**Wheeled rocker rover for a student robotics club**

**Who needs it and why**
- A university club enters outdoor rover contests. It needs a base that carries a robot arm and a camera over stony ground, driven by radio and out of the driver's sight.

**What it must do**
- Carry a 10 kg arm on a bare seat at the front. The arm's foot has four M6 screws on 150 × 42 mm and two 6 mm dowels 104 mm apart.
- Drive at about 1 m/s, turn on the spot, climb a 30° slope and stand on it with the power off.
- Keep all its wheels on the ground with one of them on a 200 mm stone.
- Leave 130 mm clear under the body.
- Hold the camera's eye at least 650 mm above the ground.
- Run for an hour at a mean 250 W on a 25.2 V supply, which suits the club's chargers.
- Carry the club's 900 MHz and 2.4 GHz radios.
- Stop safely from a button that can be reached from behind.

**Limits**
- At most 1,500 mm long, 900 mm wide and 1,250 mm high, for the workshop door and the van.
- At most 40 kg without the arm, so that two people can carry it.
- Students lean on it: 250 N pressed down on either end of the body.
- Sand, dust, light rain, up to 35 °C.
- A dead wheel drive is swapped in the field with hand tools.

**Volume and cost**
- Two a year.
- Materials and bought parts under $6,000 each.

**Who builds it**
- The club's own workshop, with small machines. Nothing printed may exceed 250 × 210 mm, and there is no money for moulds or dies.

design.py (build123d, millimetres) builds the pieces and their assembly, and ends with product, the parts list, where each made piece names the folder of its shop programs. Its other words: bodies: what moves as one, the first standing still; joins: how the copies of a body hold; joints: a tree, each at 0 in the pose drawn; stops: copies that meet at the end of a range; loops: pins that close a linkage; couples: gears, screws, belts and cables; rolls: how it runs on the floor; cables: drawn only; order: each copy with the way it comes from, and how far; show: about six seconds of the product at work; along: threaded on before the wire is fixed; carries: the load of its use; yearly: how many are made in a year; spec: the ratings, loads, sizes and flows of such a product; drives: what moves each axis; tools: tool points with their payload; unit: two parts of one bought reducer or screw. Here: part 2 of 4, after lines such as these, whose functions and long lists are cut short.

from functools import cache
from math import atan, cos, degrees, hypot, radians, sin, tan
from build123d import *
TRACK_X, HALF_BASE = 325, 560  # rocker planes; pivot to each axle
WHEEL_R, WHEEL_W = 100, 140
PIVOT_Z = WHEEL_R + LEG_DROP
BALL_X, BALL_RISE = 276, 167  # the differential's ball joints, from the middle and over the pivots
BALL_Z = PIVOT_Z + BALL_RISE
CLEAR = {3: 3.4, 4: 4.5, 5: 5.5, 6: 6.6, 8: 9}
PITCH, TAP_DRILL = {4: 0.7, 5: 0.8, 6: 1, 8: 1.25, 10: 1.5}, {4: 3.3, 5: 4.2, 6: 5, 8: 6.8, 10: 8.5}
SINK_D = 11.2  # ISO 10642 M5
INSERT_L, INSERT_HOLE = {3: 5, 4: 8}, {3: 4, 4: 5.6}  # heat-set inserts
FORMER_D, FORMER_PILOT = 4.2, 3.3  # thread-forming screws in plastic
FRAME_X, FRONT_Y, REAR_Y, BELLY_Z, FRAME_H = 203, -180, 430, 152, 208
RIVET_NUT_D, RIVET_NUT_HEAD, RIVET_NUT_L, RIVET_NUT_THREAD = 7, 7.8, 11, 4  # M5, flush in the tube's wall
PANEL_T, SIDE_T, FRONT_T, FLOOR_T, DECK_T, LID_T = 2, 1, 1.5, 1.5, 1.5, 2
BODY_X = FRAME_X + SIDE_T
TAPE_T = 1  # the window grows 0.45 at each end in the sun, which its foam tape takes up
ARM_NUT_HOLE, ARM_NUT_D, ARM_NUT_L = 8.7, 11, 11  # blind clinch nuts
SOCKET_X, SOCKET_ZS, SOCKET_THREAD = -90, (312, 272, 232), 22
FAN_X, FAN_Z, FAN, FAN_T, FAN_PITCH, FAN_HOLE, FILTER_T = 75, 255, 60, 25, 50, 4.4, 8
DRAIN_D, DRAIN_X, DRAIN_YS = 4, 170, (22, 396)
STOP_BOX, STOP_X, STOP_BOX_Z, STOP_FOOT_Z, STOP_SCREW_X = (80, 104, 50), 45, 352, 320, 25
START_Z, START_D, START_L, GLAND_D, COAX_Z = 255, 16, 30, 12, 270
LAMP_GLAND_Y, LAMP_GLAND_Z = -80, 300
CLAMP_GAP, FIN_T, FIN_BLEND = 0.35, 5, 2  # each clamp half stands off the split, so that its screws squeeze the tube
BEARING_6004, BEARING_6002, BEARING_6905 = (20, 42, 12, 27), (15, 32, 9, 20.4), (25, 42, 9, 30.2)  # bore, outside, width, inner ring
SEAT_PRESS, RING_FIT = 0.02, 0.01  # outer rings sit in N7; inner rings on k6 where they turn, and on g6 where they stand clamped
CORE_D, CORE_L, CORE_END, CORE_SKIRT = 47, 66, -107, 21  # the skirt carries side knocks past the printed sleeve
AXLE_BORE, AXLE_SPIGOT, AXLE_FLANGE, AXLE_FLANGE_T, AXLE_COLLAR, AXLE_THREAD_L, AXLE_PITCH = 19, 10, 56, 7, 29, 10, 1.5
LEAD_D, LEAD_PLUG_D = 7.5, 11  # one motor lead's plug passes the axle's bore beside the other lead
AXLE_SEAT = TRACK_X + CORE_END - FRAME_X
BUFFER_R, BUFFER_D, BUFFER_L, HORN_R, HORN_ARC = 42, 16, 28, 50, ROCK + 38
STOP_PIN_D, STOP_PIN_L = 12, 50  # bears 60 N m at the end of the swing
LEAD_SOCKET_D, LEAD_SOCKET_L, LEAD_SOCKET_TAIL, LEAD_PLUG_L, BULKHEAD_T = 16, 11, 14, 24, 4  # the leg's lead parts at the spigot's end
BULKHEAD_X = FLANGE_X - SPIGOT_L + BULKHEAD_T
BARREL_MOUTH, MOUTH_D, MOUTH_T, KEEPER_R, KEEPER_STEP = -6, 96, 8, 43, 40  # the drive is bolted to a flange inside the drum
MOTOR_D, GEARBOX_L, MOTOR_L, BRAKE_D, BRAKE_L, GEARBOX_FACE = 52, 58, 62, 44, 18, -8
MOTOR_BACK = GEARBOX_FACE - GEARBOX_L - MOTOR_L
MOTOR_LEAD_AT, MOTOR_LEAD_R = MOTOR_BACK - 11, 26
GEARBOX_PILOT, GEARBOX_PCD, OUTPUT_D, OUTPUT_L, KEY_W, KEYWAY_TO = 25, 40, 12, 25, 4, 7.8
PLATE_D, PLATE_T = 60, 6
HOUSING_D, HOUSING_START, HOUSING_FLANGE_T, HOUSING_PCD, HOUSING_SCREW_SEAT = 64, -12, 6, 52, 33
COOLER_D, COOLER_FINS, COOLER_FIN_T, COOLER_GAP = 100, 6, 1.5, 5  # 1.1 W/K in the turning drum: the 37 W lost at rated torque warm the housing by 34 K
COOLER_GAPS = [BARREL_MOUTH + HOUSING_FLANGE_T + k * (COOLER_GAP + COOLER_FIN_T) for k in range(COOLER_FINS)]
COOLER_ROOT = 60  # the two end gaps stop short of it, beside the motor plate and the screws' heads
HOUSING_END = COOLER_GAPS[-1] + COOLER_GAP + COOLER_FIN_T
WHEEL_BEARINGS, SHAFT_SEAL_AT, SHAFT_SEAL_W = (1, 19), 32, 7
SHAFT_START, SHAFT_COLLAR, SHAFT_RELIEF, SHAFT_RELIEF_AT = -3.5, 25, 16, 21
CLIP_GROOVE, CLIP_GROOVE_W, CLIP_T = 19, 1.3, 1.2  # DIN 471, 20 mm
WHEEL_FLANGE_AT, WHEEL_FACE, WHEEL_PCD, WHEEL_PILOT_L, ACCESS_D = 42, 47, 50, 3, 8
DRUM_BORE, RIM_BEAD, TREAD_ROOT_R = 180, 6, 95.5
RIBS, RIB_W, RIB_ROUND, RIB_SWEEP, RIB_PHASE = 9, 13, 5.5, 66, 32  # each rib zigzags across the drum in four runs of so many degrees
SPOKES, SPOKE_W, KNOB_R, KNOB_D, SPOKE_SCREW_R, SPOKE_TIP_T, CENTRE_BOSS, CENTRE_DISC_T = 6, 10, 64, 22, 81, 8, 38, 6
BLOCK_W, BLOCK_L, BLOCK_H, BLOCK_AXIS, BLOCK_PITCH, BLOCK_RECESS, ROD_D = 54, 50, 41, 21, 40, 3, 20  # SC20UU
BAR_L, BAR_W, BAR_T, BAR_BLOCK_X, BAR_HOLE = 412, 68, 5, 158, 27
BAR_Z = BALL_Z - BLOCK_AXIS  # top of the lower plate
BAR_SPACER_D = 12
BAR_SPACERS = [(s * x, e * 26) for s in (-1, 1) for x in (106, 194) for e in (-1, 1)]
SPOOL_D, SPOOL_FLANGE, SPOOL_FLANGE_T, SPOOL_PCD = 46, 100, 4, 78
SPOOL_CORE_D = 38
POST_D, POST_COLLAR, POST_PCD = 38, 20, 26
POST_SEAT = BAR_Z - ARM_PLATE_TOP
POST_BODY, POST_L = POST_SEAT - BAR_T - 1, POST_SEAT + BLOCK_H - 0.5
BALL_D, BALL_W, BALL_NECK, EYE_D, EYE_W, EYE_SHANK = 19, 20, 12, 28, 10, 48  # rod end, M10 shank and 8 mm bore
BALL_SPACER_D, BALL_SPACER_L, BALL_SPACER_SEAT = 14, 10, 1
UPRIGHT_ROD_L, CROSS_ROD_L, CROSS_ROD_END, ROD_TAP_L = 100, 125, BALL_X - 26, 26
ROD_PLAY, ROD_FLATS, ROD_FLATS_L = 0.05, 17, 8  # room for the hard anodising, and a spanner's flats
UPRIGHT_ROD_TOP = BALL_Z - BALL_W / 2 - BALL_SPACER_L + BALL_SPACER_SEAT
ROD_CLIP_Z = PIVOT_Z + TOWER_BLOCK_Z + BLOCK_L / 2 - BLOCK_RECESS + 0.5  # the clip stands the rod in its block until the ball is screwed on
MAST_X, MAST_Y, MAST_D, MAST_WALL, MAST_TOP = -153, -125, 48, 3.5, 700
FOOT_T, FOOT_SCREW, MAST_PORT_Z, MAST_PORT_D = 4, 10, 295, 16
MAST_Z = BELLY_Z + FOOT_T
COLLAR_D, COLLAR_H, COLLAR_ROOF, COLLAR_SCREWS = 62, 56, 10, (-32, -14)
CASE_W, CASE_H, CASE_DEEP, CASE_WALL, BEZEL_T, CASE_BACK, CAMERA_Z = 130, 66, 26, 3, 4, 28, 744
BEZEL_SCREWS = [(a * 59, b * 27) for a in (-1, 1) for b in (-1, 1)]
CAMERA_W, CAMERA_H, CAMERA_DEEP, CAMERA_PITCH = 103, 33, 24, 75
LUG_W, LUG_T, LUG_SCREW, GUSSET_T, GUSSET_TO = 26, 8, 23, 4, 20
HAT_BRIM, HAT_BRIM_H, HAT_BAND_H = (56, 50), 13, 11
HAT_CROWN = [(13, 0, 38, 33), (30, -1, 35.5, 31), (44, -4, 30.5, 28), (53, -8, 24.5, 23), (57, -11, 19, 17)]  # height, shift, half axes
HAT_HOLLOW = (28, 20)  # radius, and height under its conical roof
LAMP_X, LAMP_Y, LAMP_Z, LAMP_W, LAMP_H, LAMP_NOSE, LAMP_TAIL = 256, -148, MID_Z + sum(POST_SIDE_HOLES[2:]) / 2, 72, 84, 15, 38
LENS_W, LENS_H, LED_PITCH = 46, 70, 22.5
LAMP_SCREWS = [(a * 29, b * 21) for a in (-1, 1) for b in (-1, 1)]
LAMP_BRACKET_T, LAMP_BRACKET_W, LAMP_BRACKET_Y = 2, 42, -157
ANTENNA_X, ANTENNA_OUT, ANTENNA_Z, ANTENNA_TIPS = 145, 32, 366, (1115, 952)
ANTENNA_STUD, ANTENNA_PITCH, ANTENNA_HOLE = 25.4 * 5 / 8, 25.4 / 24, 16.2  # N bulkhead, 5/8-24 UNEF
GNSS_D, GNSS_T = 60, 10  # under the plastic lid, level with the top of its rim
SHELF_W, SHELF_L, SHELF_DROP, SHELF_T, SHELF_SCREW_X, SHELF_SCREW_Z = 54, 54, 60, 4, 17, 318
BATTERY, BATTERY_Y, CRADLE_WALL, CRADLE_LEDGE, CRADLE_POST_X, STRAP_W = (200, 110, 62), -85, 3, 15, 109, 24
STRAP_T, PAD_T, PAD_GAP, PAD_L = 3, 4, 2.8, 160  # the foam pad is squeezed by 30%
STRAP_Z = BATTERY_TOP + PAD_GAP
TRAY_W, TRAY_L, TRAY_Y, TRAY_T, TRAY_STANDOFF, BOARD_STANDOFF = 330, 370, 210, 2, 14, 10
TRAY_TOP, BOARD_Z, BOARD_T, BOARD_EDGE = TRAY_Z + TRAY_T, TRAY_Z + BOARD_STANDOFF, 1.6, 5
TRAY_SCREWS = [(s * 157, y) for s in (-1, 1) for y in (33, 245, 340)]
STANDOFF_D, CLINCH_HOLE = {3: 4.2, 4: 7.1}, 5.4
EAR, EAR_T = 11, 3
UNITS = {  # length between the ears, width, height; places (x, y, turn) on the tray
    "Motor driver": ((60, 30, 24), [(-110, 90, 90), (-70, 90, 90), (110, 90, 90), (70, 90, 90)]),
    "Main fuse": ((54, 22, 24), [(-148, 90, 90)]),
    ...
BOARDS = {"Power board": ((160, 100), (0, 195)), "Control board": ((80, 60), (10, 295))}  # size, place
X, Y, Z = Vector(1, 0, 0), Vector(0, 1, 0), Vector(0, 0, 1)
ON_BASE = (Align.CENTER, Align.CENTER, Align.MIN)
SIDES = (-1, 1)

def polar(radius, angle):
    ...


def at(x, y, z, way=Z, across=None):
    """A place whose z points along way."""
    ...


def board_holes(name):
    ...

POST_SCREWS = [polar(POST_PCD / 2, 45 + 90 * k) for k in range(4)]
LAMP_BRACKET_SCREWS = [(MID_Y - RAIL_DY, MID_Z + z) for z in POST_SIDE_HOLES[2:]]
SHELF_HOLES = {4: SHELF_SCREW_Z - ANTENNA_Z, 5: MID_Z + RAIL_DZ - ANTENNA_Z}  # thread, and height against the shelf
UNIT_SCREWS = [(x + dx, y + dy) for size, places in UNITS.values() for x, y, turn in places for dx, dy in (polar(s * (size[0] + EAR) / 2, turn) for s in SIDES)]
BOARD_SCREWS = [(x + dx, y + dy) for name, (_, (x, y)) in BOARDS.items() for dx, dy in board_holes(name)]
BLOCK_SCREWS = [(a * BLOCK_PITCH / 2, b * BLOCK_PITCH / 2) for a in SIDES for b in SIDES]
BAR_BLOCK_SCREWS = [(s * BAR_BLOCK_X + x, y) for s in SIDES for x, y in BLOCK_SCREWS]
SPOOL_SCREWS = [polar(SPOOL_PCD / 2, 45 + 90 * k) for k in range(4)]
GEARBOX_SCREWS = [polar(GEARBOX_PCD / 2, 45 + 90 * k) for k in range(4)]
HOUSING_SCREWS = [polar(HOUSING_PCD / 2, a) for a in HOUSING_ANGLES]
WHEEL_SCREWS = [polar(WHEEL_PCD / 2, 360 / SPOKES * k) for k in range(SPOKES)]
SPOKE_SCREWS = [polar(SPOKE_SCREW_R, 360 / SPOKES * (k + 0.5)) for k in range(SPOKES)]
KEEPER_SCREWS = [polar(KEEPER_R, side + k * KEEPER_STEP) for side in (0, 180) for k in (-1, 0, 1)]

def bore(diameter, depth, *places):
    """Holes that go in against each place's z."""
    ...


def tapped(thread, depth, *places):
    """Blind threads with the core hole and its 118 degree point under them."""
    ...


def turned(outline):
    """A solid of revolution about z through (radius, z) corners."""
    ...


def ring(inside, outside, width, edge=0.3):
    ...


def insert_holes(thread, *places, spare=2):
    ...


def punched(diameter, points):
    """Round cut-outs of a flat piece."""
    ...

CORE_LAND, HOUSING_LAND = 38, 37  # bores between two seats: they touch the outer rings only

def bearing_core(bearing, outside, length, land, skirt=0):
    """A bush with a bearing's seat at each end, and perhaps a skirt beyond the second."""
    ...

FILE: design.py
def housing_inside():
    """From the motor's end: the plate's register, a 6004 seat, the land, and the seat of the second 6004 and the seal."""
    seat, land, register, floor = (BEARING_6004[1] - SEAT_PRESS) / 2, HOUSING_LAND / 2, PLATE_D / 2, GEARBOX_FACE + PLATE_T
    shoulders = WHEEL_BEARINGS[0] + BEARING_6004[2], WHEEL_BEARINGS[1]
    return [
        (register + 0.3, HOUSING_START), (register, HOUSING_START + 0.3), (register, floor), (seat + 0.5, floor), (seat, floor + 0.5), (seat, shoulders[0]), (land, shoulders[0]),
        (land, shoulders[1]), (seat, shoulders[1]), (seat, HOUSING_END - 0.5), (seat + 0.5, HOUSING_END),
    ]


def housing_outside():
    """From the motor's end: the spigot in the barrel, the flange, and the blank of the fins."""
    r, rim = HOUSING_D / 2, COOLER_D / 2
    return [(r - 0.5, HOUSING_START), (r, HOUSING_START + 0.5), (r, BARREL_MOUTH), (rim - 0.3, BARREL_MOUTH), (rim, BARREL_MOUTH + 0.3), (rim, HOUSING_END - 0.3), (rim - 0.3, HOUSING_END)]


HOUSING_CBORE = 7.5


def make_bearing_housing():
    """It carries the wheel, and is the heat sink of the motor and the gearbox."""
    with BuildPart() as part:
        add(turned(housing_inside() + housing_outside()[::-1]))
        for z in COOLER_GAPS:
            with BuildSketch(Plane.XY.offset(z)):
                Circle(COOLER_D / 2 + 1)
                Circle((COOLER_ROOT if z in COOLER_GAPS[1:-1] else HOUSING_D) / 2, mode=Mode.SUBTRACT)
            extrude(amount=COOLER_GAP, mode=Mode.SUBTRACT)
        with Locations(*[(x, y, HOUSING_END) for x, y in HOUSING_SCREWS]):
            CounterBoreHole(CLEAR[4] / 2, HOUSING_CBORE / 2, HOUSING_END - HOUSING_SCREW_SEAT)
        add(bore(4, HOUSING_FLANGE_T, *[(x, y, COOLER_GAPS[0]) for x, y in KEEPER_SCREWS]), mode=Mode.SUBTRACT)
    return part.part


WHEEL_SPACER = (BEARING_6004[0] + 0.2, SHAFT_COLLAR + 1, WHEEL_BEARINGS[1] - WHEEL_BEARINGS[0] - BEARING_6004[2])  # bore, outside, length


def make_wheel_spacer():
    """It passes the shaft's press from one inner ring to the other and on to the press's sleeve, past the balls."""
    return ring(*WHEEL_SPACER)


def wheel_shaft_outline():
    """From the motor's end: bearing seats, the seal's land, the wheel's flange and its 25 mm pilot."""
    r, collar, flange = (BEARING_6004[0] + RING_FIT) / 2, SHAFT_COLLAR / 2, HOUSING_D / 2
    shoulder, nose = WHEEL_BEARINGS[1] + BEARING_6004[2], WHEEL_FACE + WHEEL_PILOT_L
    return [
        (r - 0.5, SHAFT_START), (r, SHAFT_START + 0.5), (r, shoulder), (collar - 0.5, shoulder), (collar, shoulder + 1), (collar, WHEEL_FLANGE_AT), (flange - 0.5, WHEEL_FLANGE_AT),
        (flange, WHEEL_FLANGE_AT + 0.5), (flange, WHEEL_FACE - 0.5), (flange - 0.5, WHEEL_FACE), (collar, WHEEL_FACE), (collar, nose - 0.5), (collar - 0.5, nose),
    ]


def make_wheel_shaft():
    hole, relief, nose = OUTPUT_D / 2, SHAFT_RELIEF / 2, WHEEL_FACE + WHEEL_PILOT_L
    with BuildPart() as part:
        add(turned(wheel_shaft_outline() + [(relief, nose), (relief, SHAFT_RELIEF_AT + 0.3 * (SHAFT_RELIEF - OUTPUT_D)), (hole, SHAFT_RELIEF_AT), (hole, SHAFT_START + 0.5), (hole + 0.5, SHAFT_START)]))
        with BuildSketch(Plane.XY.offset(WHEEL_BEARINGS[0])):
            Circle(SHAFT_COLLAR / 2)
            Circle(CLIP_GROOVE / 2, mode=Mode.SUBTRACT)
        extrude(amount=-CLIP_GROOVE_W, mode=Mode.SUBTRACT)
        with BuildSketch(Plane.XY.offset(SHAFT_START)):  # DIN 6885 keyway
            Rectangle(KEYWAY_TO, KEY_W, align=(Align.MIN, Align.CENTER))
        extrude(amount=nose - SHAFT_START, mode=Mode.SUBTRACT)
        thick = WHEEL_FACE - WHEEL_FLANGE_AT
        add(bore(5, thick, *[(x, y, WHEEL_FACE) for x, y in WHEEL_SCREWS]), mode=Mode.SUBTRACT)
        add(bore(ACCESS_D, thick, *[(x, y, WHEEL_FACE) for x, y in HOUSING_SCREWS]), mode=Mode.SUBTRACT)  # the housing's screws pass here
    return part.part


# ================================================================ wheel
def make_wheel_centre():
    """A six-pointed star on a recessed disc; z = 0 lies on the shaft's flange."""
    face, reach, step = WHEEL_W / 2 - WHEEL_FACE, DRUM_BORE / 2 - 0.2, 360 / SPOKES
    with BuildPart() as part:
        with BuildSketch() as star:
            for knob, waist, mode in ((KNOB_R + 6, KNOB_R - 10, Mode.ADD), (KNOB_R - 4, KNOB_R - 18, Mode.SUBTRACT)):
                Polygon(*[polar(knob if k % 2 else waist, k * step / 2) for k in range(2 * SPOKES)], align=None, mode=mode)
            Circle(CENTRE_BOSS / 2)
            with PolarLocations(0, SPOKES, step / 2):
                Rectangle(KNOB_R, SPOKE_W, align=(Align.MIN, Align.CENTER))
            with PolarLocations((KNOB_R + WHEEL_R) / 2, SPOKES, step / 2):
                SlotCenterToCenter(WHEEL_R - KNOB_R, KNOB_D)
        extrude(amount=face)
        add(turned([(0, 0), (reach, 0), (reach, SPOKE_TIP_T), (KNOB_R + 7, face - 5), (KNOB_R - 4, face - 2), (CENTRE_BOSS / 2, face), (0, face)]), mode=Mode.INTERSECT)
        Cylinder(HOUSING_D / 2, CENTRE_DISC_T, align=ON_BASE)
        add(bore(SHAFT_COLLAR + 0.3, WHEEL_PILOT_L + 0.6, at(0, 0, 0, -Z)), mode=Mode.SUBTRACT)
        add(bore(CLEAR[5], CENTRE_DISC_T, *[(x, y, CENTRE_DISC_T) for x, y in WHEEL_SCREWS]), mode=Mode.SUBTRACT)
        with Locations(*[(x, y, face) for x, y in SPOKE_SCREWS]):
            CounterBoreHole(CLEAR[4] / 2, 4.3, face - CENTRE_DISC_T)
    return part.part


@cache
def make_drum_right():
    """z = 0 is the middle of the tread."""
    band, bore_r, edge = (WHEEL_W - 2 * RIM_BEAD) / 4, DRUM_BORE / 2, WHEEL_W / 2
    over, foot, root = RIB_W / 2 + 2, RIB_W / 2 + 0.8, TREAD_ROOT_R
    with BuildPart() as rib:
        with BuildLine() as run:
            Helix(band * 360 / RIB_SWEEP, band + 2 * over, root, center=(0, 0, -over), lefthand=True)
        with BuildSketch(Plane.XZ) as section:
            Polygon((root - 0.8, -over - foot), (root + RIB_W / 2, -over), (root - 0.8, foot - over), align=None)
            fillet(section.vertices().sort_by(Axis.X)[-1], RIB_ROUND)
        sweep(path=run.edge(), is_frenet=True)
    with BuildPart() as first_band:
        with Locations((0, 0, band / 2)):
            Cylinder(root, band + 4 * over + 4)
        with PolarLocations(0, RIBS, RIB_PHASE + over / band * RIB_SWEEP):
            add(rib.part)
        Box(2 * WHEEL_R, 2 * WHEEL_R, band, align=ON_BASE, mode=Mode.INTERSECT)
    with BuildPart() as part:
        add(first_band.part)
        mirror(about=Plane.XY.offset(band))
        mirror(about=Plane.XY)
        for s in SIDES:
            add(turned([(0, s * edge), (WHEEL_R - 2.5, s * edge), (WHEEL_R, s * (edge - 2.5)), (WHEEL_R, s * (2 * band + 1)), (root - 1, s * (2 * band + root - WHEEL_R - 1)), (0, s * (2 * band + root - WHEEL_R - 1))]))
        add(turned([(0, -edge), (bore_r + 1, -edge), (bore_r, 1 - edge), (bore_r, edge - 1), (bore_r + 1, edge), (0, edge)]), mode=Mode.SUBTRACT)
        # six lugs behind the spokes, sloped so that they print without support
        with BuildPart(mode=Mode.PRIVATE) as lug:
            with BuildSketch(Plane.XZ):
                Polygon((bore_r + 2, WHEEL_FACE), (SPOKE_SCREW_R - 7, WHEEL_FACE), (SPOKE_SCREW_R - 7, WHEEL_FACE - 12), (bore_r + 2, WHEEL_FACE - 34), align=None)
            extrude(amount=8, both=True)
        with PolarLocations(0, SPOKES, 180 / SPOKES):
            add(lug.part)
        add(bore(FORMER_PILOT, 15, *[(x, y, WHEEL_FACE) for x, y in SPOKE_SCREWS]), mode=Mode.SUBTRACT)
    return part.part


def make_drum_left():
    with BuildPart() as part:
        add(mirror(make_drum_right(), Plane.YZ, mode=Mode.PRIVATE))
    return part.part


# ================================================================ differential
def bar_plate(blocks):
    with BuildPart() as part:
        with BuildSketch() as outline:
            RectangleRounded(BAR_L, BAR_W, 8)
            Circle(SPOOL_FLANGE / 2)
            fillet([v for v in outline.vertices() if abs(v.X) < SPOOL_FLANGE / 2], 60)
            Circle(BAR_HOLE / 2, mode=Mode.SUBTRACT)
            add(punched(CLEAR[5], BAR_SPACERS + SPOOL_SCREWS), mode=Mode.SUBTRACT)
            if blocks:
                add(punched(CLEAR[6], BAR_BLOCK_SCREWS), mode=Mode.SUBTRACT)
        extrude(amount=BAR_T)
    return part.part


def make_bar_lower_plate():
    return bar_plate(True)


def make_bar_upper_plate():
    return bar_plate(False)


def make_bar_spacer():
    return ring(5, BAR_SPACER_D, BLOCK_H)


BAR_CORE = (BEARING_6002, SPOOL_CORE_D, BLOCK_H, BAR_HOLE + 1)


def make_bar_core():
    return bearing_core(*BAR_CORE)


def make_bar_spool():
    r, flange, middle, seat = SPOOL_D / 2, SPOOL_FLANGE / 2, BLOCK_H / 2, SPOOL_CORE_D / 2 + 0.1
    with BuildPart() as part:
        add(turned([(seat + 0.5, 0), (flange, 0), (flange, SPOOL_FLANGE_T), (r + 4, SPOOL_FLANGE_T), (r, SPOOL_FLANGE_T + 4), (r, middle), (seat, middle), (seat, 0.5)]))
        add(bore(CLEAR[5], SPOOL_FLANGE_T, *[(x, y, SPOOL_FLANGE_T) for x, y in SPOOL_SCREWS]), mode=Mode.SUBTRACT)
        mirror(about=Plane.XY.offset(middle))
    return part.part


def post_outline():
    r, collar, journal = POST_D / 2, POST_COLLAR / 2, (BEARING_6002[0] - RING_FIT) / 2
    return [(r - 0.5, 0), (r, 0.5), (r, POST_BODY - 0.5), (r - 0.5, POST_BODY), (collar, POST_BODY), (collar, POST_SEAT), (journal, POST_SEAT), (journal, POST_L - 0.5), (journal - 0.5, POST_L)]


POST_TAP_L = 13


def make_bar_post():
    with BuildPart() as part:
        add(turned([(0, 0), *post_outline(), (0, POST_L)]))
        add(tapped(6, POST_TAP_L, (0, 0, POST_L)), mode=Mode.SUBTRACT)
        add(tapped(5, POST_TAP_L, *[at(x, y, 0, -Z) for x, y in POST_SCREWS]), mode=Mode.SUBTRACT)
    return part.part


POST_SPACER = (BEARING_6002[0] + 0.5, POST_COLLAR, BLOCK_H - 2 * BEARING_6002[2])  # bore, outside, length


def make_post_spacer():
    return ring(*POST_SPACER)


def rod_outline(length):
    r = (ROD_D - ROD_PLAY) / 2
    return [(r - 1, 0), (r, -1), (r, 1 - length), (r - 1, -length)]


def link_rod(length, thread):
    """Hard anodised, for a block's polymer liner; the tapped end lies at z = 0."""
    with BuildPart() as part:
        add(turned([(0, 0), *rod_outline(length), (0, -length)]))
        with BuildSketch():
            with GridLocations(0, ROD_FLATS + ROD_D, 1, 2):
                Rectangle(ROD_D, ROD_D)
        extrude(amount=-ROD_FLATS_L, mode=Mode.SUBTRACT)
        add(tapped(thread, ROD_TAP_L, (0, 0, 0)), mode=Mode.SUBTRACT)
    return part.part


def make_upright_rod():
    with BuildPart() as part:
        add(link_rod(UPRIGHT_ROD_L, 8))
        add(bore(BALL_SPACER_D + 0.2, BALL_SPACER_SEAT, (0, 0, 0)), mode=Mode.SUBTRACT)
        with BuildSketch(Plane.XY.offset(ROD_CLIP_Z - UPRIGHT_ROD_TOP)):
            Circle(ROD_D)
            Circle(CLIP_GROOVE / 2, mode=Mode.SUBTRACT)
        extrude(amount=CLIP_GROOVE_W, mode=Mode.SUBTRACT)
    return part.part


def make_cross_rod():
    return link_rod(CROSS_ROD_L, 10)


BALL_SPACER = (8.2, BALL_SPACER_D, BALL_SPACER_L)


def make_ball_spacer():
    return ring(*BALL_SPACER)


# ================================================================ mast and camera
def make_mast_foot():
    r = MAST_D / 2 - MAST_WALL - 0.15
    with BuildPart() as part:
        add(turned([(0, 0), (MAST_D / 2, 0), (MAST_D / 2, FOOT_T), (r, FOOT_T), (r, 33), (r - 1, 34), (r - 4, 34), (r - 4, 14), (0, 14)]))
        add(insert_holes(4, *[at(s * FOOT_SCREW, 0, 0, -Z) for s in SIDES]), mode=Mode.SUBTRACT)
        Hole(DRAIN_D / 2)
    return part.part


def make_mast():
    """z = 0 is its top."""
    with BuildPart() as part:
        with BuildSketch():
            Circle(MAST_D / 2)
            Circle(MAST_D / 2 - MAST_WALL, mode=Mode.SUBTRACT)
        extrude(amount=MAST_Z - MAST_TOP)
        add(bore(MAST_PORT_D, 10, at(0, MAST_D / 2, MAST_PORT_Z - MAST_TOP, Y)), mode=Mode.SUBTRACT)
        add(bore(CLEAR[4], 10, *[at(0, MAST_D / 2, z, Y) for z in COLLAR_SCREWS]), mode=Mode.SUBTRACT)
    return part.part


COLLAR_SEAT = COLLAR_D / 2 - 3


def make_mast_collar():
    """z = 0 is the mast's top. Its screws pass through the mast into a spigot; a lug on its roof carries the camera's case."""
    r, socket, skirt, lens = COLLAR_D / 2, MAST_D / 2 + 0.2, COLLAR_ROOF - COLLAR_H, CAMERA_Z - MAST_TOP
    spigot, way = MAST_D / 2 - MAST_WALL - 0.2, 8.5
    with BuildPart() as part:
        add(turned([(socket + 1, skirt), (r - 1, skirt), (r, skirt + 1), (r, COLLAR_ROOF), (way, COLLAR_ROOF), (way, skirt), (spigot - 1, skirt), (spigot, skirt + 1), (spigot, 0), (socket, 0), (socket, skirt + 1)]))
        fillet([e for e in part.edges().filter_by(GeomType.CIRCLE) if e.radius > r - 0.1 and e.arc_center.Z > 0], 3)
        with BuildSketch(Plane.YZ):  # lug
            Polygon((-CASE_BACK, 5), (-12, 5), (-12, COLLAR_ROOF), (LUG_T - CASE_BACK, COLLAR_ROOF + 5), (LUG_T - CASE_BACK, lens + LUG_SCREW + 7), (-CASE_BACK, lens + LUG_SCREW + 7), align=None)
        extrude(amount=LUG_W / 2, both=True)
        for s in SIDES:
            with BuildSketch(Plane.YZ.offset(s * LUG_W / 2)):
                Polygon((LUG_T - CASE_BACK, COLLAR_ROOF), (GUSSET_TO, COLLAR_ROOF), (LUG_T - CASE_BACK, lens + LUG_SCREW + 7), align=None)
            extrude(amount=-s * GUSSET_T)
        add(bore(14, LUG_T, at(0, LUG_T - CASE_BACK, lens, Y)), mode=Mode.SUBTRACT)
        add(bore(CLEAR[4], LUG_T, *[at(0, LUG_T - CASE_BACK, lens + s * LUG_SCREW, Y) for s in SIDES]), mode=Mode.SUBTRACT)
        with Locations(*[at(0, r, z, Y) for z in COLLAR_SCREWS]):
            CounterBoreHole(CLEAR[4] / 2, 4.3, r - COLLAR_SEAT, depth=r - spigot - 0.3)
        add(bore(FORMER_PILOT, r, *[at(0, r, z, Y) for z in COLLAR_SCREWS]), mode=Mode.SUBTRACT)
    return part.part


def make_camera_case():
    """z = 0 is its back."""
    with BuildPart() as part:
        with BuildSketch():
            RectangleRounded(CASE_W, CASE_H, 4)
        extrude(amount=CASE_DEEP)
        with BuildSketch(Plane.XY.offset(CASE_WALL)):
            RectangleRounded(CASE_W - 2 * CASE_WALL, CASE_H - 2 * CASE_WALL, 1)
            with Locations(*BEZEL_SCREWS):
                RectangleRounded(10, 10, 3, mode=Mode.SUBTRACT)
        extrude(amount=CASE_DEEP, mode=Mode.SUBTRACT)
        add(bore(12, 12, *[(0, s * LUG_SCREW, 12) for s in SIDES]))
        for s in SIDES:  # vents
            with BuildSketch(Plane.YZ.offset(s * CASE_W / 2)):
                with Locations((0, CASE_DEEP / 2)), GridLocations(7, 0, 6, 1):
                    SlotOverall(16, 3, rotation=90)
            extrude(amount=-s * CASE_WALL, mode=Mode.SUBTRACT)
        add(insert_holes(3, *[(x, y, CASE_DEEP) for x, y in BEZEL_SCREWS]), mode=Mode.SUBTRACT)
        add(insert_holes(4, *[at(0, s * LUG_SCREW, 0, -Z) for s in SIDES]), mode=Mode.SUBTRACT)
        add(bore(CLEAR[4], CASE_WALL, *[(s * CAMERA_PITCH / 2, 0, CASE_WALL) for s in SIDES]), mode=Mode.SUBTRACT)
        add(bore(14, CASE_WALL, (0, 0, CASE_WALL)), mode=Mode.SUBTRACT)
    return part.part


def make_camera_bezel():
    with BuildPart() as part:
        with BuildSketch():
            RectangleRounded(CASE_W, CASE_H, 4)
            SlotOverall(CAMERA_W + 1, CAMERA_H + 1, mode=Mode.SUBTRACT)
        extrude(amount=BEZEL_T)
        chamfer(part.faces().sort_by(Axis.Z)[-1].outer_wire().edges(), 0.6)
        add(bore(CLEAR[3], BEZEL_T, *[(x, y, BEZEL_T) for x, y in BEZEL_SCREWS]), mode=Mode.SUBTRACT)
    return part.part


def make_hat():
    """A fedora whose pinched front points to -x."""
    _, _, long, wide = HAT_CROWN[0]
    with BuildPart() as part:
        with BuildSketch():
            Ellipse(*HAT_BRIM)
        extrude(amount=2)
        for z, a, b in ((2, *HAT_BRIM), (9, HAT_BRIM[0] - 6, HAT_BRIM[1] - 6), (HAT_BRIM_H, long + 3, wide + 3)):
            with BuildSketch(Plane.XY.offset(z)):
                Ellipse(a, b)
        loft()
        for z, shift, a, b in HAT_CROWN:
            with BuildSketch(Plane.XY.offset(z)):
                with Locations((shift, 0)):
                    Ellipse(a, b)
        loft()
        with BuildSketch(Plane.XY.offset(HAT_BRIM_H)):
            Ellipse(long + 0.8, wide + 0.8)
        extrude(amount=HAT_BAND_H)
        top = HAT_CROWN[-1][0]
        with Locations((-9, 0, top + 23)):  # dent in the crown
            Sphere(28, mode=Mode.SUBTRACT)
        with Locations(*[(-33, s * 37, top) for s in SIDES]):  # pinch
            Sphere(29, mode=Mode.SUBTRACT)
        radius, height = HAT_HOLLOW
        add(turned([(0, 0), (radius, 0), (radius, height), (0, height + radius)]), mode=Mode.SUBTRACT)
    return part.part

# ================================================================ brackets, tray, battery holder and boards
def make_lamp_bracket():
    """A U whose back lies at x = 0; y and z are measured from the lamp's pivot."""
    t, reach, half, middle = LAMP_BRACKET_T, LAMP_X - BODY_X, LAMP_H / 2, LAMP_BRACKET_Y - LAMP_Y
    with BuildPart() as part:
        with BuildSketch(Plane.XZ.offset(-middle)) as section:
            for inset, mode in ((0, Mode.ADD), (t, Mode.SUBTRACT)):
                with Locations((inset, 0)):
                    RectangleRounded(3 * reach, 2 * (half + t - inset), 2 * t - inset, align=(Align.MIN, Align.CENTER), mode=mode)
        extrude(amount=LAMP_BRACKET_W / 2, both=True)
        with BuildSketch():
            add(lamp_bracket_arm())
        extrude(amount=LAMP_H, both=True, mode=Mode.INTERSECT)
        add(bore(CLEAR[5], t, *[at(t, y - LAMP_Y, z - LAMP_Z, X) for y, z in LAMP_BRACKET_SCREWS]), mode=Mode.SUBTRACT)
    return part.part


def lamp_bracket_arm():
    reach, middle = LAMP_X - BODY_X, LAMP_BRACKET_Y - LAMP_Y
    front, back = middle - LAMP_BRACKET_W / 2, middle + LAMP_BRACKET_W / 2
    with BuildSketch() as arm:
        Polygon((0, front), (12, front), (30, -back), (reach + back, -back), (reach + back, back), (0, back), align=None)
        fillet(arm.vertices().group_by(Axis.X)[-1], 10)
        add(punched(CLEAR[6], [(reach, 0)]), mode=Mode.SUBTRACT)
    return arm.sketch


SHELF_BEND, SHELF_ROUND = 4, 5


def make_antenna_bracket():
    """Its back lies at y = 0, the top of its shelf at z = 0."""
    with BuildPart() as part:
        with BuildSketch(Plane.YZ):
            for inset, mode in ((0, Mode.ADD), (SHELF_T, Mode.SUBTRACT)):
                with Locations((inset, -inset)):
                    RectangleRounded(2 * SHELF_L, 2 * SHELF_DROP, SHELF_BEND + SHELF_T - inset, align=(Align.MIN, Align.MAX), mode=mode)
            Rectangle(SHELF_L, SHELF_DROP, align=(Align.MIN, Align.MAX), mode=Mode.INTERSECT)
        extrude(amount=SHELF_W / 2, both=True)
        fillet(part.edges().filter_by(Axis.Z).group_by(Axis.Y)[-1] + part.edges().filter_by(Axis.Y).group_by(Axis.Z)[0], SHELF_ROUND)
        add(bore(ANTENNA_HOLE, SHELF_T, (0, ANTENNA_OUT, 0)), mode=Mode.SUBTRACT)
        for size, z in SHELF_HOLES.items():
            add(bore(CLEAR[size], SHELF_T, *[at(s * SHELF_SCREW_X, SHELF_T, z, Y) for s in SIDES]), mode=Mode.SUBTRACT)
    return part.part


def make_tray():
    with BuildPart() as part:
        with BuildSketch():
            with Locations((0, TRAY_Y)):
                RectangleRounded(TRAY_W, TRAY_L, 6)
            add(punched(CLEAR[4], TRAY_SCREWS), mode=Mode.SUBTRACT)
            add(punched(CLINCH_HOLE, UNIT_SCREWS), mode=Mode.SUBTRACT)
            add(punched(STANDOFF_D[3], BOARD_SCREWS), mode=Mode.SUBTRACT)
            for (length, width), place in BOARDS.values():  # air under the boards
                with Locations(place):
                    RectangleRounded(length - 30, width - 24, 6, mode=Mode.SUBTRACT)
            for (length, width, _), places in UNITS.values():  # and under the larger units
                for x, y, turn in places if width >= 40 else ():
                    with Locations((x, y)):
                        RectangleRounded(length - 12, width - 14, 6, rotation=turn, mode=Mode.SUBTRACT)
        extrude(amount=TRAY_T)
    return part.part


def make_battery_cradle():
    length, width, height = BATTERY
    top = STRAP_Z - BELLY_Z
    with BuildPart() as part:
        with BuildSketch():
            RectangleRounded(length + 1 + 2 * CRADLE_WALL, width + 1 + 2 * CRADLE_WALL, 4)
        extrude(amount=22)
        with BuildSketch():
            with GridLocations(2 * CRADLE_POST_X, 0, 2, 1):
                RectangleRounded(16, STRAP_W, 3)
        extrude(amount=top)
        with BuildSketch(Plane.XY.offset(CRADLE_WALL)):
            Rectangle(length + 0.6, width + 0.6)
        extrude(amount=top, mode=Mode.SUBTRACT)
        with BuildSketch():
            RectangleRounded(length - 2 * CRADLE_LEDGE, width - 2 * CRADLE_LEDGE, 6)
        extrude(amount=CRADLE_WALL, mode=Mode.SUBTRACT)
        add(insert_holes(4, *[at(s * CRADLE_POST_X, 0, z, way) for s in SIDES for z, way in ((0, -Z), (top, Z))]), mode=Mode.SUBTRACT)
    return part.part


def make_battery_strap():
    with BuildPart() as part:
        with BuildSketch():
            RectangleRounded(2 * CRADLE_POST_X + 16, STRAP_W, 3)
            add(punched(CLEAR[4], [(s * CRADLE_POST_X, 0) for s in SIDES]), mode=Mode.SUBTRACT)
        extrude(amount=STRAP_T)
    return part.part


def make_battery_pad():
    with BuildPart() as part:
        with BuildSketch():
            RectangleRounded(PAD_L, STRAP_W, 2)
        extrude(amount=PAD_T)
    return part.part


def bare_board(name):
    with BuildPart() as part:
        with BuildSketch():
            Rectangle(*BOARDS[name][0])
            add(punched(3.2, board_holes(name)), mode=Mode.SUBTRACT)
        extrude(amount=BOARD_T)
    return part.part


def make_power_board():
    return bare_board("Power board")


def make_control_board():
    return bare_board("Control board")


# ================================================================ bought: fasteners, bearings and seals
BUTTON_HEAD = {3: (5.7, 1.65), 4: (7.6, 2.2), 5: (9.5, 2.75), 6: (10.5, 3.3), 8: (14, 4.4)}  # ISO 7380: across, high
CAP_HEAD = {3: 5.5, 4: 7, 5: 8.5}  # ISO 4762
HEX_KEY = {3: 2, 4: 2.5, 5: 3, 6: 4, 8: 5}
LOCK_NUT = {4: (7, 3.2, 5), 5: (8, 4.7, 6.2)}  # ISO 10511: across flats, hexagon, overall
THIN_NUT = {10: (16, 5), 12: (18, 6), 16: (24, 8), SOCKET_THREAD: (27, 5), ANTENNA_STUD: (19, 3.2)}
LEAD_NUT = (20, 3)


def screw(d, length, head, key, depth):
    """head: its (radius, z) corners from the shank to the top."""
    top = head[-1][1]
    with BuildPart() as part:
        add(turned([(0, -length), (0.4 * d, -length), (d / 2, 0.1 * d - length), *head, (0, top)]))
        with BuildSketch(Plane.XY.offset(top)):
            RegularPolygon(key / 2, 6, major_radius=False)
        extrude(amount=-depth, mode=Mode.SUBTRACT)
    return part.part


@cache
def make_button_screw(d, length):
    across, high = BUTTON_HEAD[d]
    return screw(d, length, [(d / 2, 0), (across / 2, 0), (across / 2, 0.2 * high), (0.39 * across, 0.7 * high), (0.24 * across, high)], HEX_KEY[d], 0.6 * high)


@cache
def make_cap_screw(d, length):
    r = CAP_HEAD[d] / 2
    return screw(d, length, [(d / 2, 0), (r, 0), (r, 0.9 * d), (r - 0.1 * d, d)], 0.8 * d, 0.55 * d)


@cache
def make_sunk_screw(length):
    return screw(5, length, [(2.5, 2.5 - SINK_D / 2), (SINK_D / 2, 0)], HEX_KEY[5], 2)


@cache
def make_forming_screw(length):
    r = FORMER_D / 2
    with BuildPart() as part:
        add(turned([(0, -length), (0.4, -length), (r, 3.4 - length), (r, 0), (4, 0), (4, 1.8), (2.6, 3.5), (0, 3.5)]))
        with BuildSketch(Plane.XY.offset(3.5)):
            Rectangle(4, 0.9)
            Rectangle(0.9, 4)
        extrude(amount=-1.8, mode=Mode.SUBTRACT)
    return part.part


def hexagon(flats, high, hole):
    with BuildPart() as part:
        with BuildSketch():
            RegularPolygon(flats / 2, 6, major_radius=False)
            Circle(hole / 2, mode=Mode.SUBTRACT)
        extrude(amount=high)
    return part.part


@cache
def make_lock_nut(d):
    flats, high, overall = LOCK_NUT[d]
    with BuildPart() as part:
        add(hexagon(flats, high, d))
        add(turned([(d / 2, high), (0.47 * flats, high), (0.4 * flats, overall), (d / 2, overall)]))
    return part.part


@cache
def make_thin_nut(d):
    return hexagon(*THIN_NUT[d], d)


@cache
def make_insert(d):
    """Its knurl, which melts into the hole's wall, is left off"""
    return turned([(d / 2, 0), (d / 2, -INSERT_L[d]), (INSERT_HOLE[d] / 2, -INSERT_L[d]), (INSERT_HOLE[d] / 2, 0)])


def make_rivet_nut():
    r, head = RIVET_NUT_D / 2, RIVET_NUT_HEAD / 2
    return turned([(2.7, 0), (head, 0), (r, r - head), (r, 0.4 - RIVET_NUT_L), (r - 0.4, -RIVET_NUT_L), (2.5, -RIVET_NUT_L), (2.5, -RIVET_NUT_THREAD), (2.7, -RIVET_NUT_THREAD)])


def make_clinch_nut():
    return turned([(2, -0.9), (CLINCH_HOLE / 2, -0.9), (CLINCH_HOLE / 2, 0), (3.95, 0), (3.95, 2), (2, 2)])


ARM_NUT_SHANK, ARM_NUT_THREAD = 1.4, 8


def make_arm_nut():
    """Closed underneath, so that no rain gets in while the arm is off."""
    shank, body = ARM_NUT_HOLE / 2, ARM_NUT_D / 2
    return turned([(3, ARM_NUT_SHANK), (shank, ARM_NUT_SHANK), (shank, 0), (body, 0), (body, -3), (body - 0.7, -3), (body - 0.7, -ARM_NUT_L), (0, -ARM_NUT_L), (0, -ARM_NUT_THREAD - 1), (3, -ARM_NUT_THREAD)])


def make_standoff(d, length):
    return turned([(d / 2, 0), (STANDOFF_D[d] / 2, 0), (STANDOFF_D[d] / 2, length), (d / 2, length)])


@cache
def make_inner_ring(size):
    return turned([(size[0] / 2, 0), (size[3] / 2, 0), (size[3] / 2, size[2]), (size[0] / 2, size[2])])


@cache
def make_outer_ring(size):
    return ring(size[3] + 0.6, size[1], size[2])


def make_shaft_seal():
    lip, seat = SHAFT_COLLAR / 2, BEARING_6004[1] / 2
    return turned([(lip, 2), (lip + 2, 1), (lip + 3, 5), (seat - 2, 5), (seat - 2, 0), (seat, 0), (seat, SHAFT_SEAL_W), (lip + 1, SHAFT_SEAL_W), (lip, 3)])


def make_circlip():
    with BuildPart() as part:
        with BuildSketch():
            with Locations((-0.6, 0)):
                Circle(CLIP_GROOVE / 2 + 2)
            with Locations((CLIP_GROOVE / 2 + 1.5, 0)):
                RectangleRounded(5, 9, 1.5)
            Circle(CLIP_GROOVE / 2, mode=Mode.SUBTRACT)
            Rectangle(20, 1.5, align=(Align.MIN, Align.CENTER), mode=Mode.SUBTRACT)
            add(punched(1.8, [(CLIP_GROOVE / 2 + 2, s * 2.6) for s in SIDES]), mode=Mode.SUBTRACT)
        extrude(amount=CLIP_T)
    return part.part


LOCKNUT_D, LOCKNUT_T = 38, 7  # KM5
POST_WASHER = (6.4, 18, 1.6)  # ISO 7093


def make_axle_locknut():
    hole, r = BEARING_6905[0] / 2, LOCKNUT_D / 2
    with BuildPart() as part:
        add(turned([(hole, 0), (AXLE_COLLAR / 2 + 0.5, 0), (r, 2), (r, LOCKNUT_T), (hole, LOCKNUT_T)]))
        with PolarLocations(r, 4):
            Box(4, 5, 2 * LOCKNUT_T, mode=Mode.SUBTRACT)
    return part.part


@cache
def make_washer(size):
    return ring(*size, 0.1)


def make_dowel(diameter, length):
    r, tip = diameter / 2, diameter / 10
    return turned([(0, 0), (r - tip, 0), (r, tip), (r, length - tip), (r - tip, length), (0, length)])


def make_buffer():
    """Its bore is 4% under the pin, so that it grips."""
    return ring(STOP_PIN_D - 0.5, BUFFER_D, BUFFER_L)


GLAND_L = 22


def make_gland():
    with BuildPart() as part:
        add(hexagon(15, 3.5, 6))
        add(turned([(3, -8), (6, -8), (6, 5.5), (8.4, 5.5), (8.4, 17), (6, GLAND_L), (3, GLAND_L)]))
    return part.part


# ================================================================ bought: drive and linkage units
OUTPUT_CARRIER = GEARBOX_FACE - 16  # front of the last planet carrier, inside the gearbox


MOTOR_FACE, MOTOR_SHAFT_D, MOTOR_SHAFT_L, MOTOR_PILOT, TIE_SEAT = GEARBOX_FACE - GEARBOX_L, 8, 20, 22, GEARBOX_FACE - 10
TIE_SCREWS = [(s * 22, 0) for s in SIDES]


BRAKE_DISC_D, BRAKE_DISC_T, BRAKE_DISC_AT, MOTOR_TAIL = 32, 3, MOTOR_BACK - 5, MOTOR_BACK - 8


def make_motor_stator():
    """Can, windings, Hall sensors and end bells."""
    r, shaft = MOTOR_D / 2, MOTOR_SHAFT_D / 2 + 0.04
    with BuildPart() as part:
        add(turned([
            (shaft, MOTOR_BACK), (r - 1, MOTOR_BACK), (r, MOTOR_BACK + 1), (r, MOTOR_FACE - 1), (r - 1, MOTOR_FACE),
            (MOTOR_PILOT / 2 - 0.02, MOTOR_FACE), (MOTOR_PILOT / 2 - 0.02, MOTOR_FACE + 2), (shaft, MOTOR_FACE + 2), (shaft, MOTOR_FACE - 7.9),
            (14, MOTOR_FACE - 7.9), (14, MOTOR_BACK + 7.9), (shaft, MOTOR_BACK + 7.9),
        ]))
        add(bore(3, 10, *[(x, y, MOTOR_FACE) for x, y in TIE_SCREWS]), mode=Mode.SUBTRACT)
    return part.part


def make_motor_rotor():
    front, back, shaft, tip = MOTOR_FACE - 8, MOTOR_BACK + 8, MOTOR_SHAFT_D / 2, MOTOR_FACE + MOTOR_SHAFT_L
    return turned([(0, MOTOR_TAIL), (shaft, MOTOR_TAIL), (shaft, back), (13.5, back), (13.5, front), (shaft, front), (shaft, tip), (0, tip)])


def make_motor_brake():
    """Springs press its armature on the disc, and its coil lifts it off; the drive's lead leaves by the gland on top."""
    r, shaft, room, back = BRAKE_D / 2, MOTOR_SHAFT_D / 2 + 0.5, BRAKE_DISC_D / 2 + 1, MOTOR_BACK - BRAKE_L
    low, high = BRAKE_DISC_AT - 0.1, BRAKE_DISC_AT + BRAKE_DISC_T + 0.1
    with BuildPart() as part:
        add(turned([(0, back), (r - 1, back), (r, back + 1), (r, MOTOR_BACK), (shaft, MOTOR_BACK), (shaft, high), (room, high), (room, low), (shaft, low), (shaft, MOTOR_TAIL - 1), (0, MOTOR_TAIL - 1)]))
        add(bore(LEAD_D + 3, 6, at(0, MOTOR_LEAD_R, MOTOR_LEAD_AT, Y)))
    return part.part


def make_brake_disc():
    return ring(MOTOR_SHAFT_D, BRAKE_DISC_D, BRAKE_DISC_T)


LEAD_THREAD, LEAD_THREAD_L = 12, 8


def make_leg_socket():
    """z = 0 lies against the inside of the tee's bulkhead."""
    r, hole, floor = LEAD_SOCKET_D / 2, LEAD_THREAD / 2, LEAD_SOCKET_L - LEAD_THREAD_L - 1
    return turned([(0, -LEAD_SOCKET_TAIL), (5, -LEAD_SOCKET_TAIL), (6.5, -3), (r + 2, -3), (r + 2, 0), (r, 0), (r, LEAD_SOCKET_L), (hole, LEAD_SOCKET_L), (hole, floor), (0, floor)])


def make_leg_socket_nut():
    return hexagon(*LEAD_NUT, LEAD_SOCKET_D)


def make_motor_plug():
    nose, r = LEAD_THREAD / 2, LEAD_SOCKET_D / 2 - 0.5
    return turned([(0, -LEAD_THREAD_L), (nose - 0.5, -LEAD_THREAD_L), (nose, 0.5 - LEAD_THREAD_L), (nose, 0), (r, 0), (r, 10), (r - 1, 10), (r - 1, 16), (LEAD_D / 2 + 1, LEAD_PLUG_L), (0, LEAD_PLUG_L)])


def make_gearbox_housing():
    r, pilot, shaft, back = MOTOR_D / 2, GEARBOX_PILOT / 2 - 0.02, OUTPUT_D / 2 + 0.04, OUTPUT_CARRIER - 12.1
    with BuildPart() as part:
        add(turned([
            (MOTOR_PILOT / 2, MOTOR_FACE), (r, MOTOR_FACE), (r, GEARBOX_FACE), (pilot, GEARBOX_FACE), (pilot, GEARBOX_FACE + 3), (shaft, GEARBOX_FACE + 3), (shaft, OUTPUT_CARRIER + 0.1),
            (18, OUTPUT_CARRIER + 0.1), (18, back), (7.04, back), (7.04, MOTOR_FACE + 2.5), (MOTOR_PILOT / 2, MOTOR_FACE + 2.5),
        ]))
        add(bore(5, 12, *[(x, y, GEARBOX_FACE) for x, y in GEARBOX_SCREWS]), mode=Mode.SUBTRACT)
        with Locations(*[(x, y, GEARBOX_FACE) for x, y in TIE_SCREWS]):
            CounterBoreHole(CLEAR[3] / 2, 3, GEARBOX_FACE - TIE_SEAT)
    return part.part


def make_gearbox_sun():
    tip, socket = OUTPUT_CARRIER - 12.5, MOTOR_FACE + MOTOR_SHAFT_L + 1
    return turned([(MOTOR_SHAFT_D / 2, MOTOR_FACE + 4), (7, MOTOR_FACE + 4), (7, tip), (0, tip), (0, socket), (MOTOR_SHAFT_D / 2, socket)])


def make_gearbox_output():
    r, tip = OUTPUT_D / 2 - 0.01, GEARBOX_FACE + OUTPUT_L
    with BuildPart() as part:
        add(turned([(0, OUTPUT_CARRIER - 12), (17.5, OUTPUT_CARRIER - 12), (17.5, OUTPUT_CARRIER), (r, OUTPUT_CARRIER), (r, tip - 0.5), (r - 0.5, tip), (0, tip)]))
        with BuildSketch(Plane.YZ):  # DIN 6885 A key, 4 x 4 x 16
            with Locations((0, tip - 10)):
                SlotOverall(16, KEY_W - 0.02, rotation=90)
        extrude(amount=KEYWAY_TO - 0.3)
    return part.part


BLOCK_TAP_L = 14


def make_linear_block():
    """Its mounting face lies on z = 0, and the rod runs along x."""
    with BuildPart() as part:
        with BuildSketch(Plane.YZ) as section:
            Rectangle(BLOCK_W, BLOCK_H - 6, align=(Align.CENTER, Align.MIN))
            Rectangle(BLOCK_W - 20, BLOCK_H, align=(Align.CENTER, Align.MIN))
            chamfer([v for v in section.vertices() if v.Y > 1 and (v.Y > BLOCK_H - 1 or abs(v.X) > BLOCK_W / 2 - 1)], 2)
            with Locations(*[(s * BLOCK_W / 2, 11) for s in SIDES]):
                Rectangle(1.6, 1.5, mode=Mode.SUBTRACT)
            add(punched(ROD_D + 0.05, [(0, BLOCK_AXIS)]), mode=Mode.SUBTRACT)
        extrude(amount=BLOCK_L / 2, both=True)
        add(bore(32, BLOCK_RECESS, *[at(s * BLOCK_L / 2, 0, BLOCK_AXIS, s * X) for s in SIDES]), mode=Mode.SUBTRACT)
        add(bore(6, BLOCK_TAP_L, *[at(x, y, 0, -Z) for x, y in BLOCK_SCREWS]), mode=Mode.SUBTRACT)
    return part.part


def make_rod_end_eye():
    """Its shank points to -x."""
    with BuildPart() as part:
        Sphere(EYE_D / 2)
        Box(EYE_D, EYE_D, EYE_W, mode=Mode.INTERSECT)
        add(bore(9.6, EYE_D, at(0, 0, 0, X)))
        add(bore(10, EYE_SHANK - 18, at(-18, 0, 0, X)))
        Sphere(BALL_D / 2 + 0.04, mode=Mode.SUBTRACT)
    return part.part


def make_rod_end_ball():
    with BuildPart() as part:
        Sphere(BALL_D / 2)
        Cylinder(BALL_NECK / 2, BALL_W)
        Cylinder(4.02, BALL_W, mode=Mode.SUBTRACT)
    return part.part


# ================================================================ bought: electrics
LENS_T, REFLECTOR_T = 1.5, 9


def make_lamp_housing():
    half = LAMP_W / 2
    with BuildPart() as part:
        with BuildSketch() as outline:
            Polygon((-half, -LAMP_NOSE), (half, -LAMP_NOSE), (half, 12), (half - 16, LAMP_TAIL), (16 - half, LAMP_TAIL), (-half, 12), align=None)
            fillet(outline.vertices(), 3)
        extrude(amount=LAMP_H / 2, both=True)
        with BuildSketch():  # cooling fins
            with Locations(*[(s * x, LAMP_TAIL) for s in SIDES for x in (8, 15, 22, 29)]):
                Rectangle(4, 44)
        extrude(amount=LAMP_H / 2 - 4, both=True, mode=Mode.SUBTRACT)
        with BuildSketch(Plane.XZ.offset(LAMP_NOSE)):
            RectangleRounded(LENS_W, LENS_H, 2)
        extrude(amount=-LENS_T - REFLECTOR_T, mode=Mode.SUBTRACT)
        add(bore(3, 9, *[at(x, -LAMP_NOSE, z, -Y) for x, z in LAMP_SCREWS]), mode=Mode.SUBTRACT)
        add(bore(6, 12, *[at(0, 0, s * LAMP_H / 2, s * Z) for s in SIDES]), mode=Mode.SUBTRACT)
    return part.part


def make_lamp_reflector():
    with BuildPart() as part:
        with BuildSketch():
            RectangleRounded(LENS_W, LENS_H, 2)
        extrude(amount=-REFLECTOR_T)
        with GridLocations(LED_PITCH, LED_PITCH, 2, 3):
            Cone(4, 10.5, REFLECTOR_T - 1.5, align=(Align.CENTER, Align.CENTER, Align.MAX), mode=Mode.SUBTRACT)
            with Locations((0, 0, 1.5 - REFLECTOR_T)):
                Cylinder(2.5, 2, align=ON_BASE)
    return part.part


def make_lamp_lens():
    with BuildPart() as part:
        with BuildSketch():
            RectangleRounded(LENS_W, LENS_H, 2)
        extrude(amount=LENS_T)
    return part.part


def make_camera():
    with BuildPart() as part:
        with BuildSketch():
            SlotOverall(CAMERA_W, CAMERA_H)
        extrude(amount=CAMERA_DEEP)
        add(bore(11, 1.5, *[(k * CAMERA_PITCH / 2, 0, CAMERA_DEEP) for k in (-1, 0, 1)]), mode=Mode.SUBTRACT)
        add(bore(4, 8, *[at(s * CAMERA_PITCH / 2, 0, 0, -Z) for s in SIDES]), mode=Mode.SUBTRACT)
    return part.part


STUD_L = 20  # under shelf and nut it leaves 12.8 for the N plug, which needs 10.7


def antenna(diameter, length, cap):
    """A glass-fibre stick on an N bulkhead; cap: the (extra radius, z) corners of its top, from the stick's radius and its tip."""
    r, stud = diameter / 2, ANTENNA_STUD / 2
    return turned([(0, -STUD_L), (stud, -STUD_L), (stud, 0), (r - 2, 0), (r - 2, 24), (r, 24), (r, length + cap[0][1]), *[(r + more, length + z) for more, z in cap], (0, length)])


def make_tall_antenna():
    return antenna(32, ANTENNA_TIPS[0] - ANTENNA_Z, [(0.8, -20), (0.8, -2), (-1, 0)])


def make_short_antenna():
    return antenna(34, ANTENNA_TIPS[1] - ANTENNA_Z, [(2, -24), (2, -9), (-2, -4), (-9, -1)])


def make_gnss_antenna():
    """A patch on its own ground plane; z = 0 is its top."""
    r = GNSS_D / 2
    return turned([(0, 0), (r - 2, 0), (r, -2), (r, -GNSS_T), (0, -GNSS_T)])


SOCKET_L = 20


def make_round_socket():
    with BuildPart() as part:
        add(turned([(0, -SOCKET_L), (SOCKET_THREAD / 2, -SOCKET_L), (SOCKET_THREAD / 2, 0), (17, 0), (17, 4), (19.5, 4), (19.5, 14), (17.5, 16), (0, 16)]))
    return part.part


def make_charge_socket():
    """With its shield-shaped dust cap."""
    with BuildPart() as part:
        with BuildSketch() as cap:
            half = [(5, -17), (10, -9), (21, -4), (21, 8), (7, 13), (4, 16)]
            Polygon(*half, *[(-x, y) for x, y in reversed(half)], align=None)
            fillet(cap.vertices(), 4)
        extrude(amount=8)
        add(bore(SOCKET_THREAD, SOCKET_L, (0, 0, 0)))
    return part.part


STOP_BUTTON_Y = 14
STOP_BOX_THREADS = [(4, PITCH[4], s * STOP_SCREW_X) for s in SIDES] + [(GLAND_D, 1.5, 0)]  # size, pitch and x, in its back


def make_stop_box():
    with BuildPart() as part:
        with BuildSketch():
            RectangleRounded(*STOP_BOX[:2], 24)
        extrude(amount=STOP_BOX[2])
        fillet(part.faces().sort_by(Axis.Z)[-1].edges(), 4)
        add(bore(22, 20, (0, STOP_BUTTON_Y, STOP_BOX[2])), mode=Mode.SUBTRACT)
        for size, _, x in STOP_BOX_THREADS:
            add(bore(size, 10, at(x, STOP_FOOT_Z - STOP_BOX_Z, 0, -Z)), mode=Mode.SUBTRACT)
    return part.part


def make_stop_button():
    return turned([(0, -20), (11, -20), (11, 12), (20, 12), (20, 19), (15, 23), (0, 25)])


def make_start_button():
    r = START_D / 2
    return turned([(0, -START_L), (r - 1, -START_L), (r - 1, -16), (r, -16), (r, 0), (r + 1.5, 0), (r + 0.5, 2), (r - 2, 2), (r - 2, 3.5), (0, 3.5)])


def fan_frame(thickness):
    with BuildPart() as part:
        with BuildSketch():
            RectangleRounded(FAN, FAN, 4)
            Circle(FAN / 2 - 2, mode=Mode.SUBTRACT)
            with GridLocations(FAN_PITCH, FAN_PITCH, 2, 2):
                Circle(FAN_HOLE / 2, mode=Mode.SUBTRACT)
        extrude(amount=thickness)
    return part.part


def make_fan():
    """It draws at z = 0 and blows out past its struts."""
    hanging = (Align.CENTER, Align.CENTER, Align.MAX)
    with BuildPart() as part:
        add(fan_frame(FAN_T))
        with Locations((0, 0, FAN_T)):
            Cylinder(13, FAN_T - 3, align=hanging)
            Box(FAN - 2, 3, 2, align=hanging)
        with PolarLocations(19, 7), Locations((0, 0, FAN_T / 2)):
            Box(14, 14, 1, rotation=(40, 0, 0))
    return part.part


def make_fan_filter():
    """Its louvres shed rain toward +y; the foam mat behind them is left out"""
    with BuildPart() as louvres:
        with Locations((0, 0, FILTER_T - 3)), GridLocations(0, 6, 1, 9):
            Box(FAN, 7, 1, rotation=(45, 0, 0))
        Cylinder(FAN / 2 - 1, FILTER_T, align=ON_BASE, mode=Mode.INTERSECT)
    with BuildPart() as part:
        add(fan_frame(FILTER_T))
        add(louvres.part)
    return part.part


PORT_H = 6
PORTS = {  # keyed sockets and terminals along the top of each unit
    "Motor driver": ("motor", "bus in", "bus out", "enable", "power"),
    "Main fuse": ("in", "out", "control"),
    "Contactor": ("in", "coil", "out"),
    "Brake chopper": ("resistor", "power"),
    "Dump resistor": ("in",),
    "Converter 12 V": ("in", "control", "computer", "switch"),
    "Converter 5 V": ("in", "out"),
    "Computer": ("camera", "power", "network", "navigation", "control"),
    "Network switch": ("computer", "service", "power", "left radio", "right radio"),
    "Radio 900 MHz": ("antenna", "network"),
    "Radio 2400 MHz": ("network", "antenna"),
    "Navigation unit": ("power", "antenna", "data"),
    "Battery": ("plus", "charge", "minus"),
}


def port_x(name, length, which):
    return length * ((PORTS[name].index(which) + 0.5) / len(PORTS[name]) - 0.5)


def make_unit(name):
    """A cased unit with two ears, ribs down its sides and its sockets on top."""
    (length, width, height), _ = UNITS[name]
    with BuildPart() as part:
        with BuildSketch():
            RectangleRounded(length + 2 * EAR, min(width, 30) - 6, 4)
            with GridLocations(length + EAR, 0, 2, 1):
                Circle(CLEAR[4] / 2, mode=Mode.SUBTRACT)
        extrude(amount=EAR_T)
        with BuildSketch():
            RectangleRounded(length, width, 20 if name == "Contactor" else 3)
            if length > 55:
                with GridLocations(8, width, int(length / 8) - 1, 2):
                    Rectangle(3, 5, mode=Mode.SUBTRACT)
        extrude(amount=height)
        for which in PORTS[name]:
            with Locations((port_x(name, length, which), 0, height)):
                if which == "motor":
                    Cylinder(LEAD_PLUG_D / 2, PORT_H, align=ON_BASE)
                else:
                    Box(9, 11, PORT_H, align=ON_BASE)
    return part.part


BATTERY_PORT_Y = 38


def make_battery():
    with BuildPart() as part:
        Box(*BATTERY, align=ON_BASE)
        fillet(part.edges().filter_by(Axis.X), 5)
        with Locations(*[(port_x("Battery", BATTERY[0], which), BATTERY_PORT_Y, BATTERY[2]) for which in PORTS["Battery"]]):
            Box(16, 11, PORT_H, align=ON_BASE)
    return part.part


# ================================================================ where the copies stand
CORNERS = [(s, e) for s in SIDES for e in SIDES]  # side (left is -1) and end (front is -1)
SIDE_NAMES = {-1: "left", 1: "right"}
CORNER_NAMES = [f"{SIDE_NAMES[s]} {'front' if e < 0 else 'rear'}" for s, e in CORNERS]
HUBS = [at(s * TRACK_X, 0, PIVOT_Z, Z, s * X) for s in SIDES]
PIVOTS = [at(s * FRAME_X, 0, PIVOT_Z, s * X, s * Y) for s in SIDES]
LEGS = [at(s * TRACK_X, e * HALF_BASE, WHEEL_R, Z, s * X) for s, e in CORNERS]
AXLES = [leg * at(0, 0, 0, X) for leg in LEGS]
TEES = [at(s * TRACK_X, e * HALF_BASE, PIVOT_Z, -s * e * Z, s * X) for s, e in CORNERS]
BALLS = [at(s * BALL_X, 0, BALL_Z, Z, s * X) for s in SIDES]
LAMPS = [Pos(s * LAMP_X, LAMP_Y, LAMP_Z) for s in SIDES]
CAMERA = at(MAST_X, MAST_Y - CASE_BACK, CAMERA_Z, -Y)
REAR_FACE, FRONT_FACE, WINDOW_X = REAR_Y + PANEL_T, FRONT_Y - FRONT_T, BODY_X + TAPE_T + PANEL_T
STOP = at(STOP_X, REAR_FACE, STOP_BOX_Z, Y, -X)
FIN_FACE, BAR_TOP = CLAMP_GAP + FIN_T, BAR_Z + BLOCK_H
PIVOT_BEARINGS = [p * Pos(0, 0, AXLE_SEAT + z) for p in PIVOTS for z in (0, CORE_L - BEARING_6905[2])]
AXLE_BEARINGS = [a * Pos(0, 0, z) for a in AXLES for z in WHEEL_BEARINGS]
BAR_BEARINGS = [Pos(0, 0, z) for z in (BAR_Z, BAR_TOP - BEARING_6002[2])]
GLANDS = [at(s * WINDOW_X, LAMP_GLAND_Y, LAMP_GLAND_Z, s * X) for s in SIDES] + [at(s * ANTENNA_X, REAR_FACE, COAX_Z, Y) for s in SIDES]
SOCKETS = [at(SOCKET_X, FRONT_FACE, z, -Y) for z in SOCKET_ZS]
ANTENNAS = [Pos(s * ANTENNA_X, REAR_FACE + ANTENNA_OUT, ANTENNA_Z) for s in SIDES]
LEG_SOCKETS = [t * at(BULKHEAD_X, 0, 0, -X) for t in TEES]
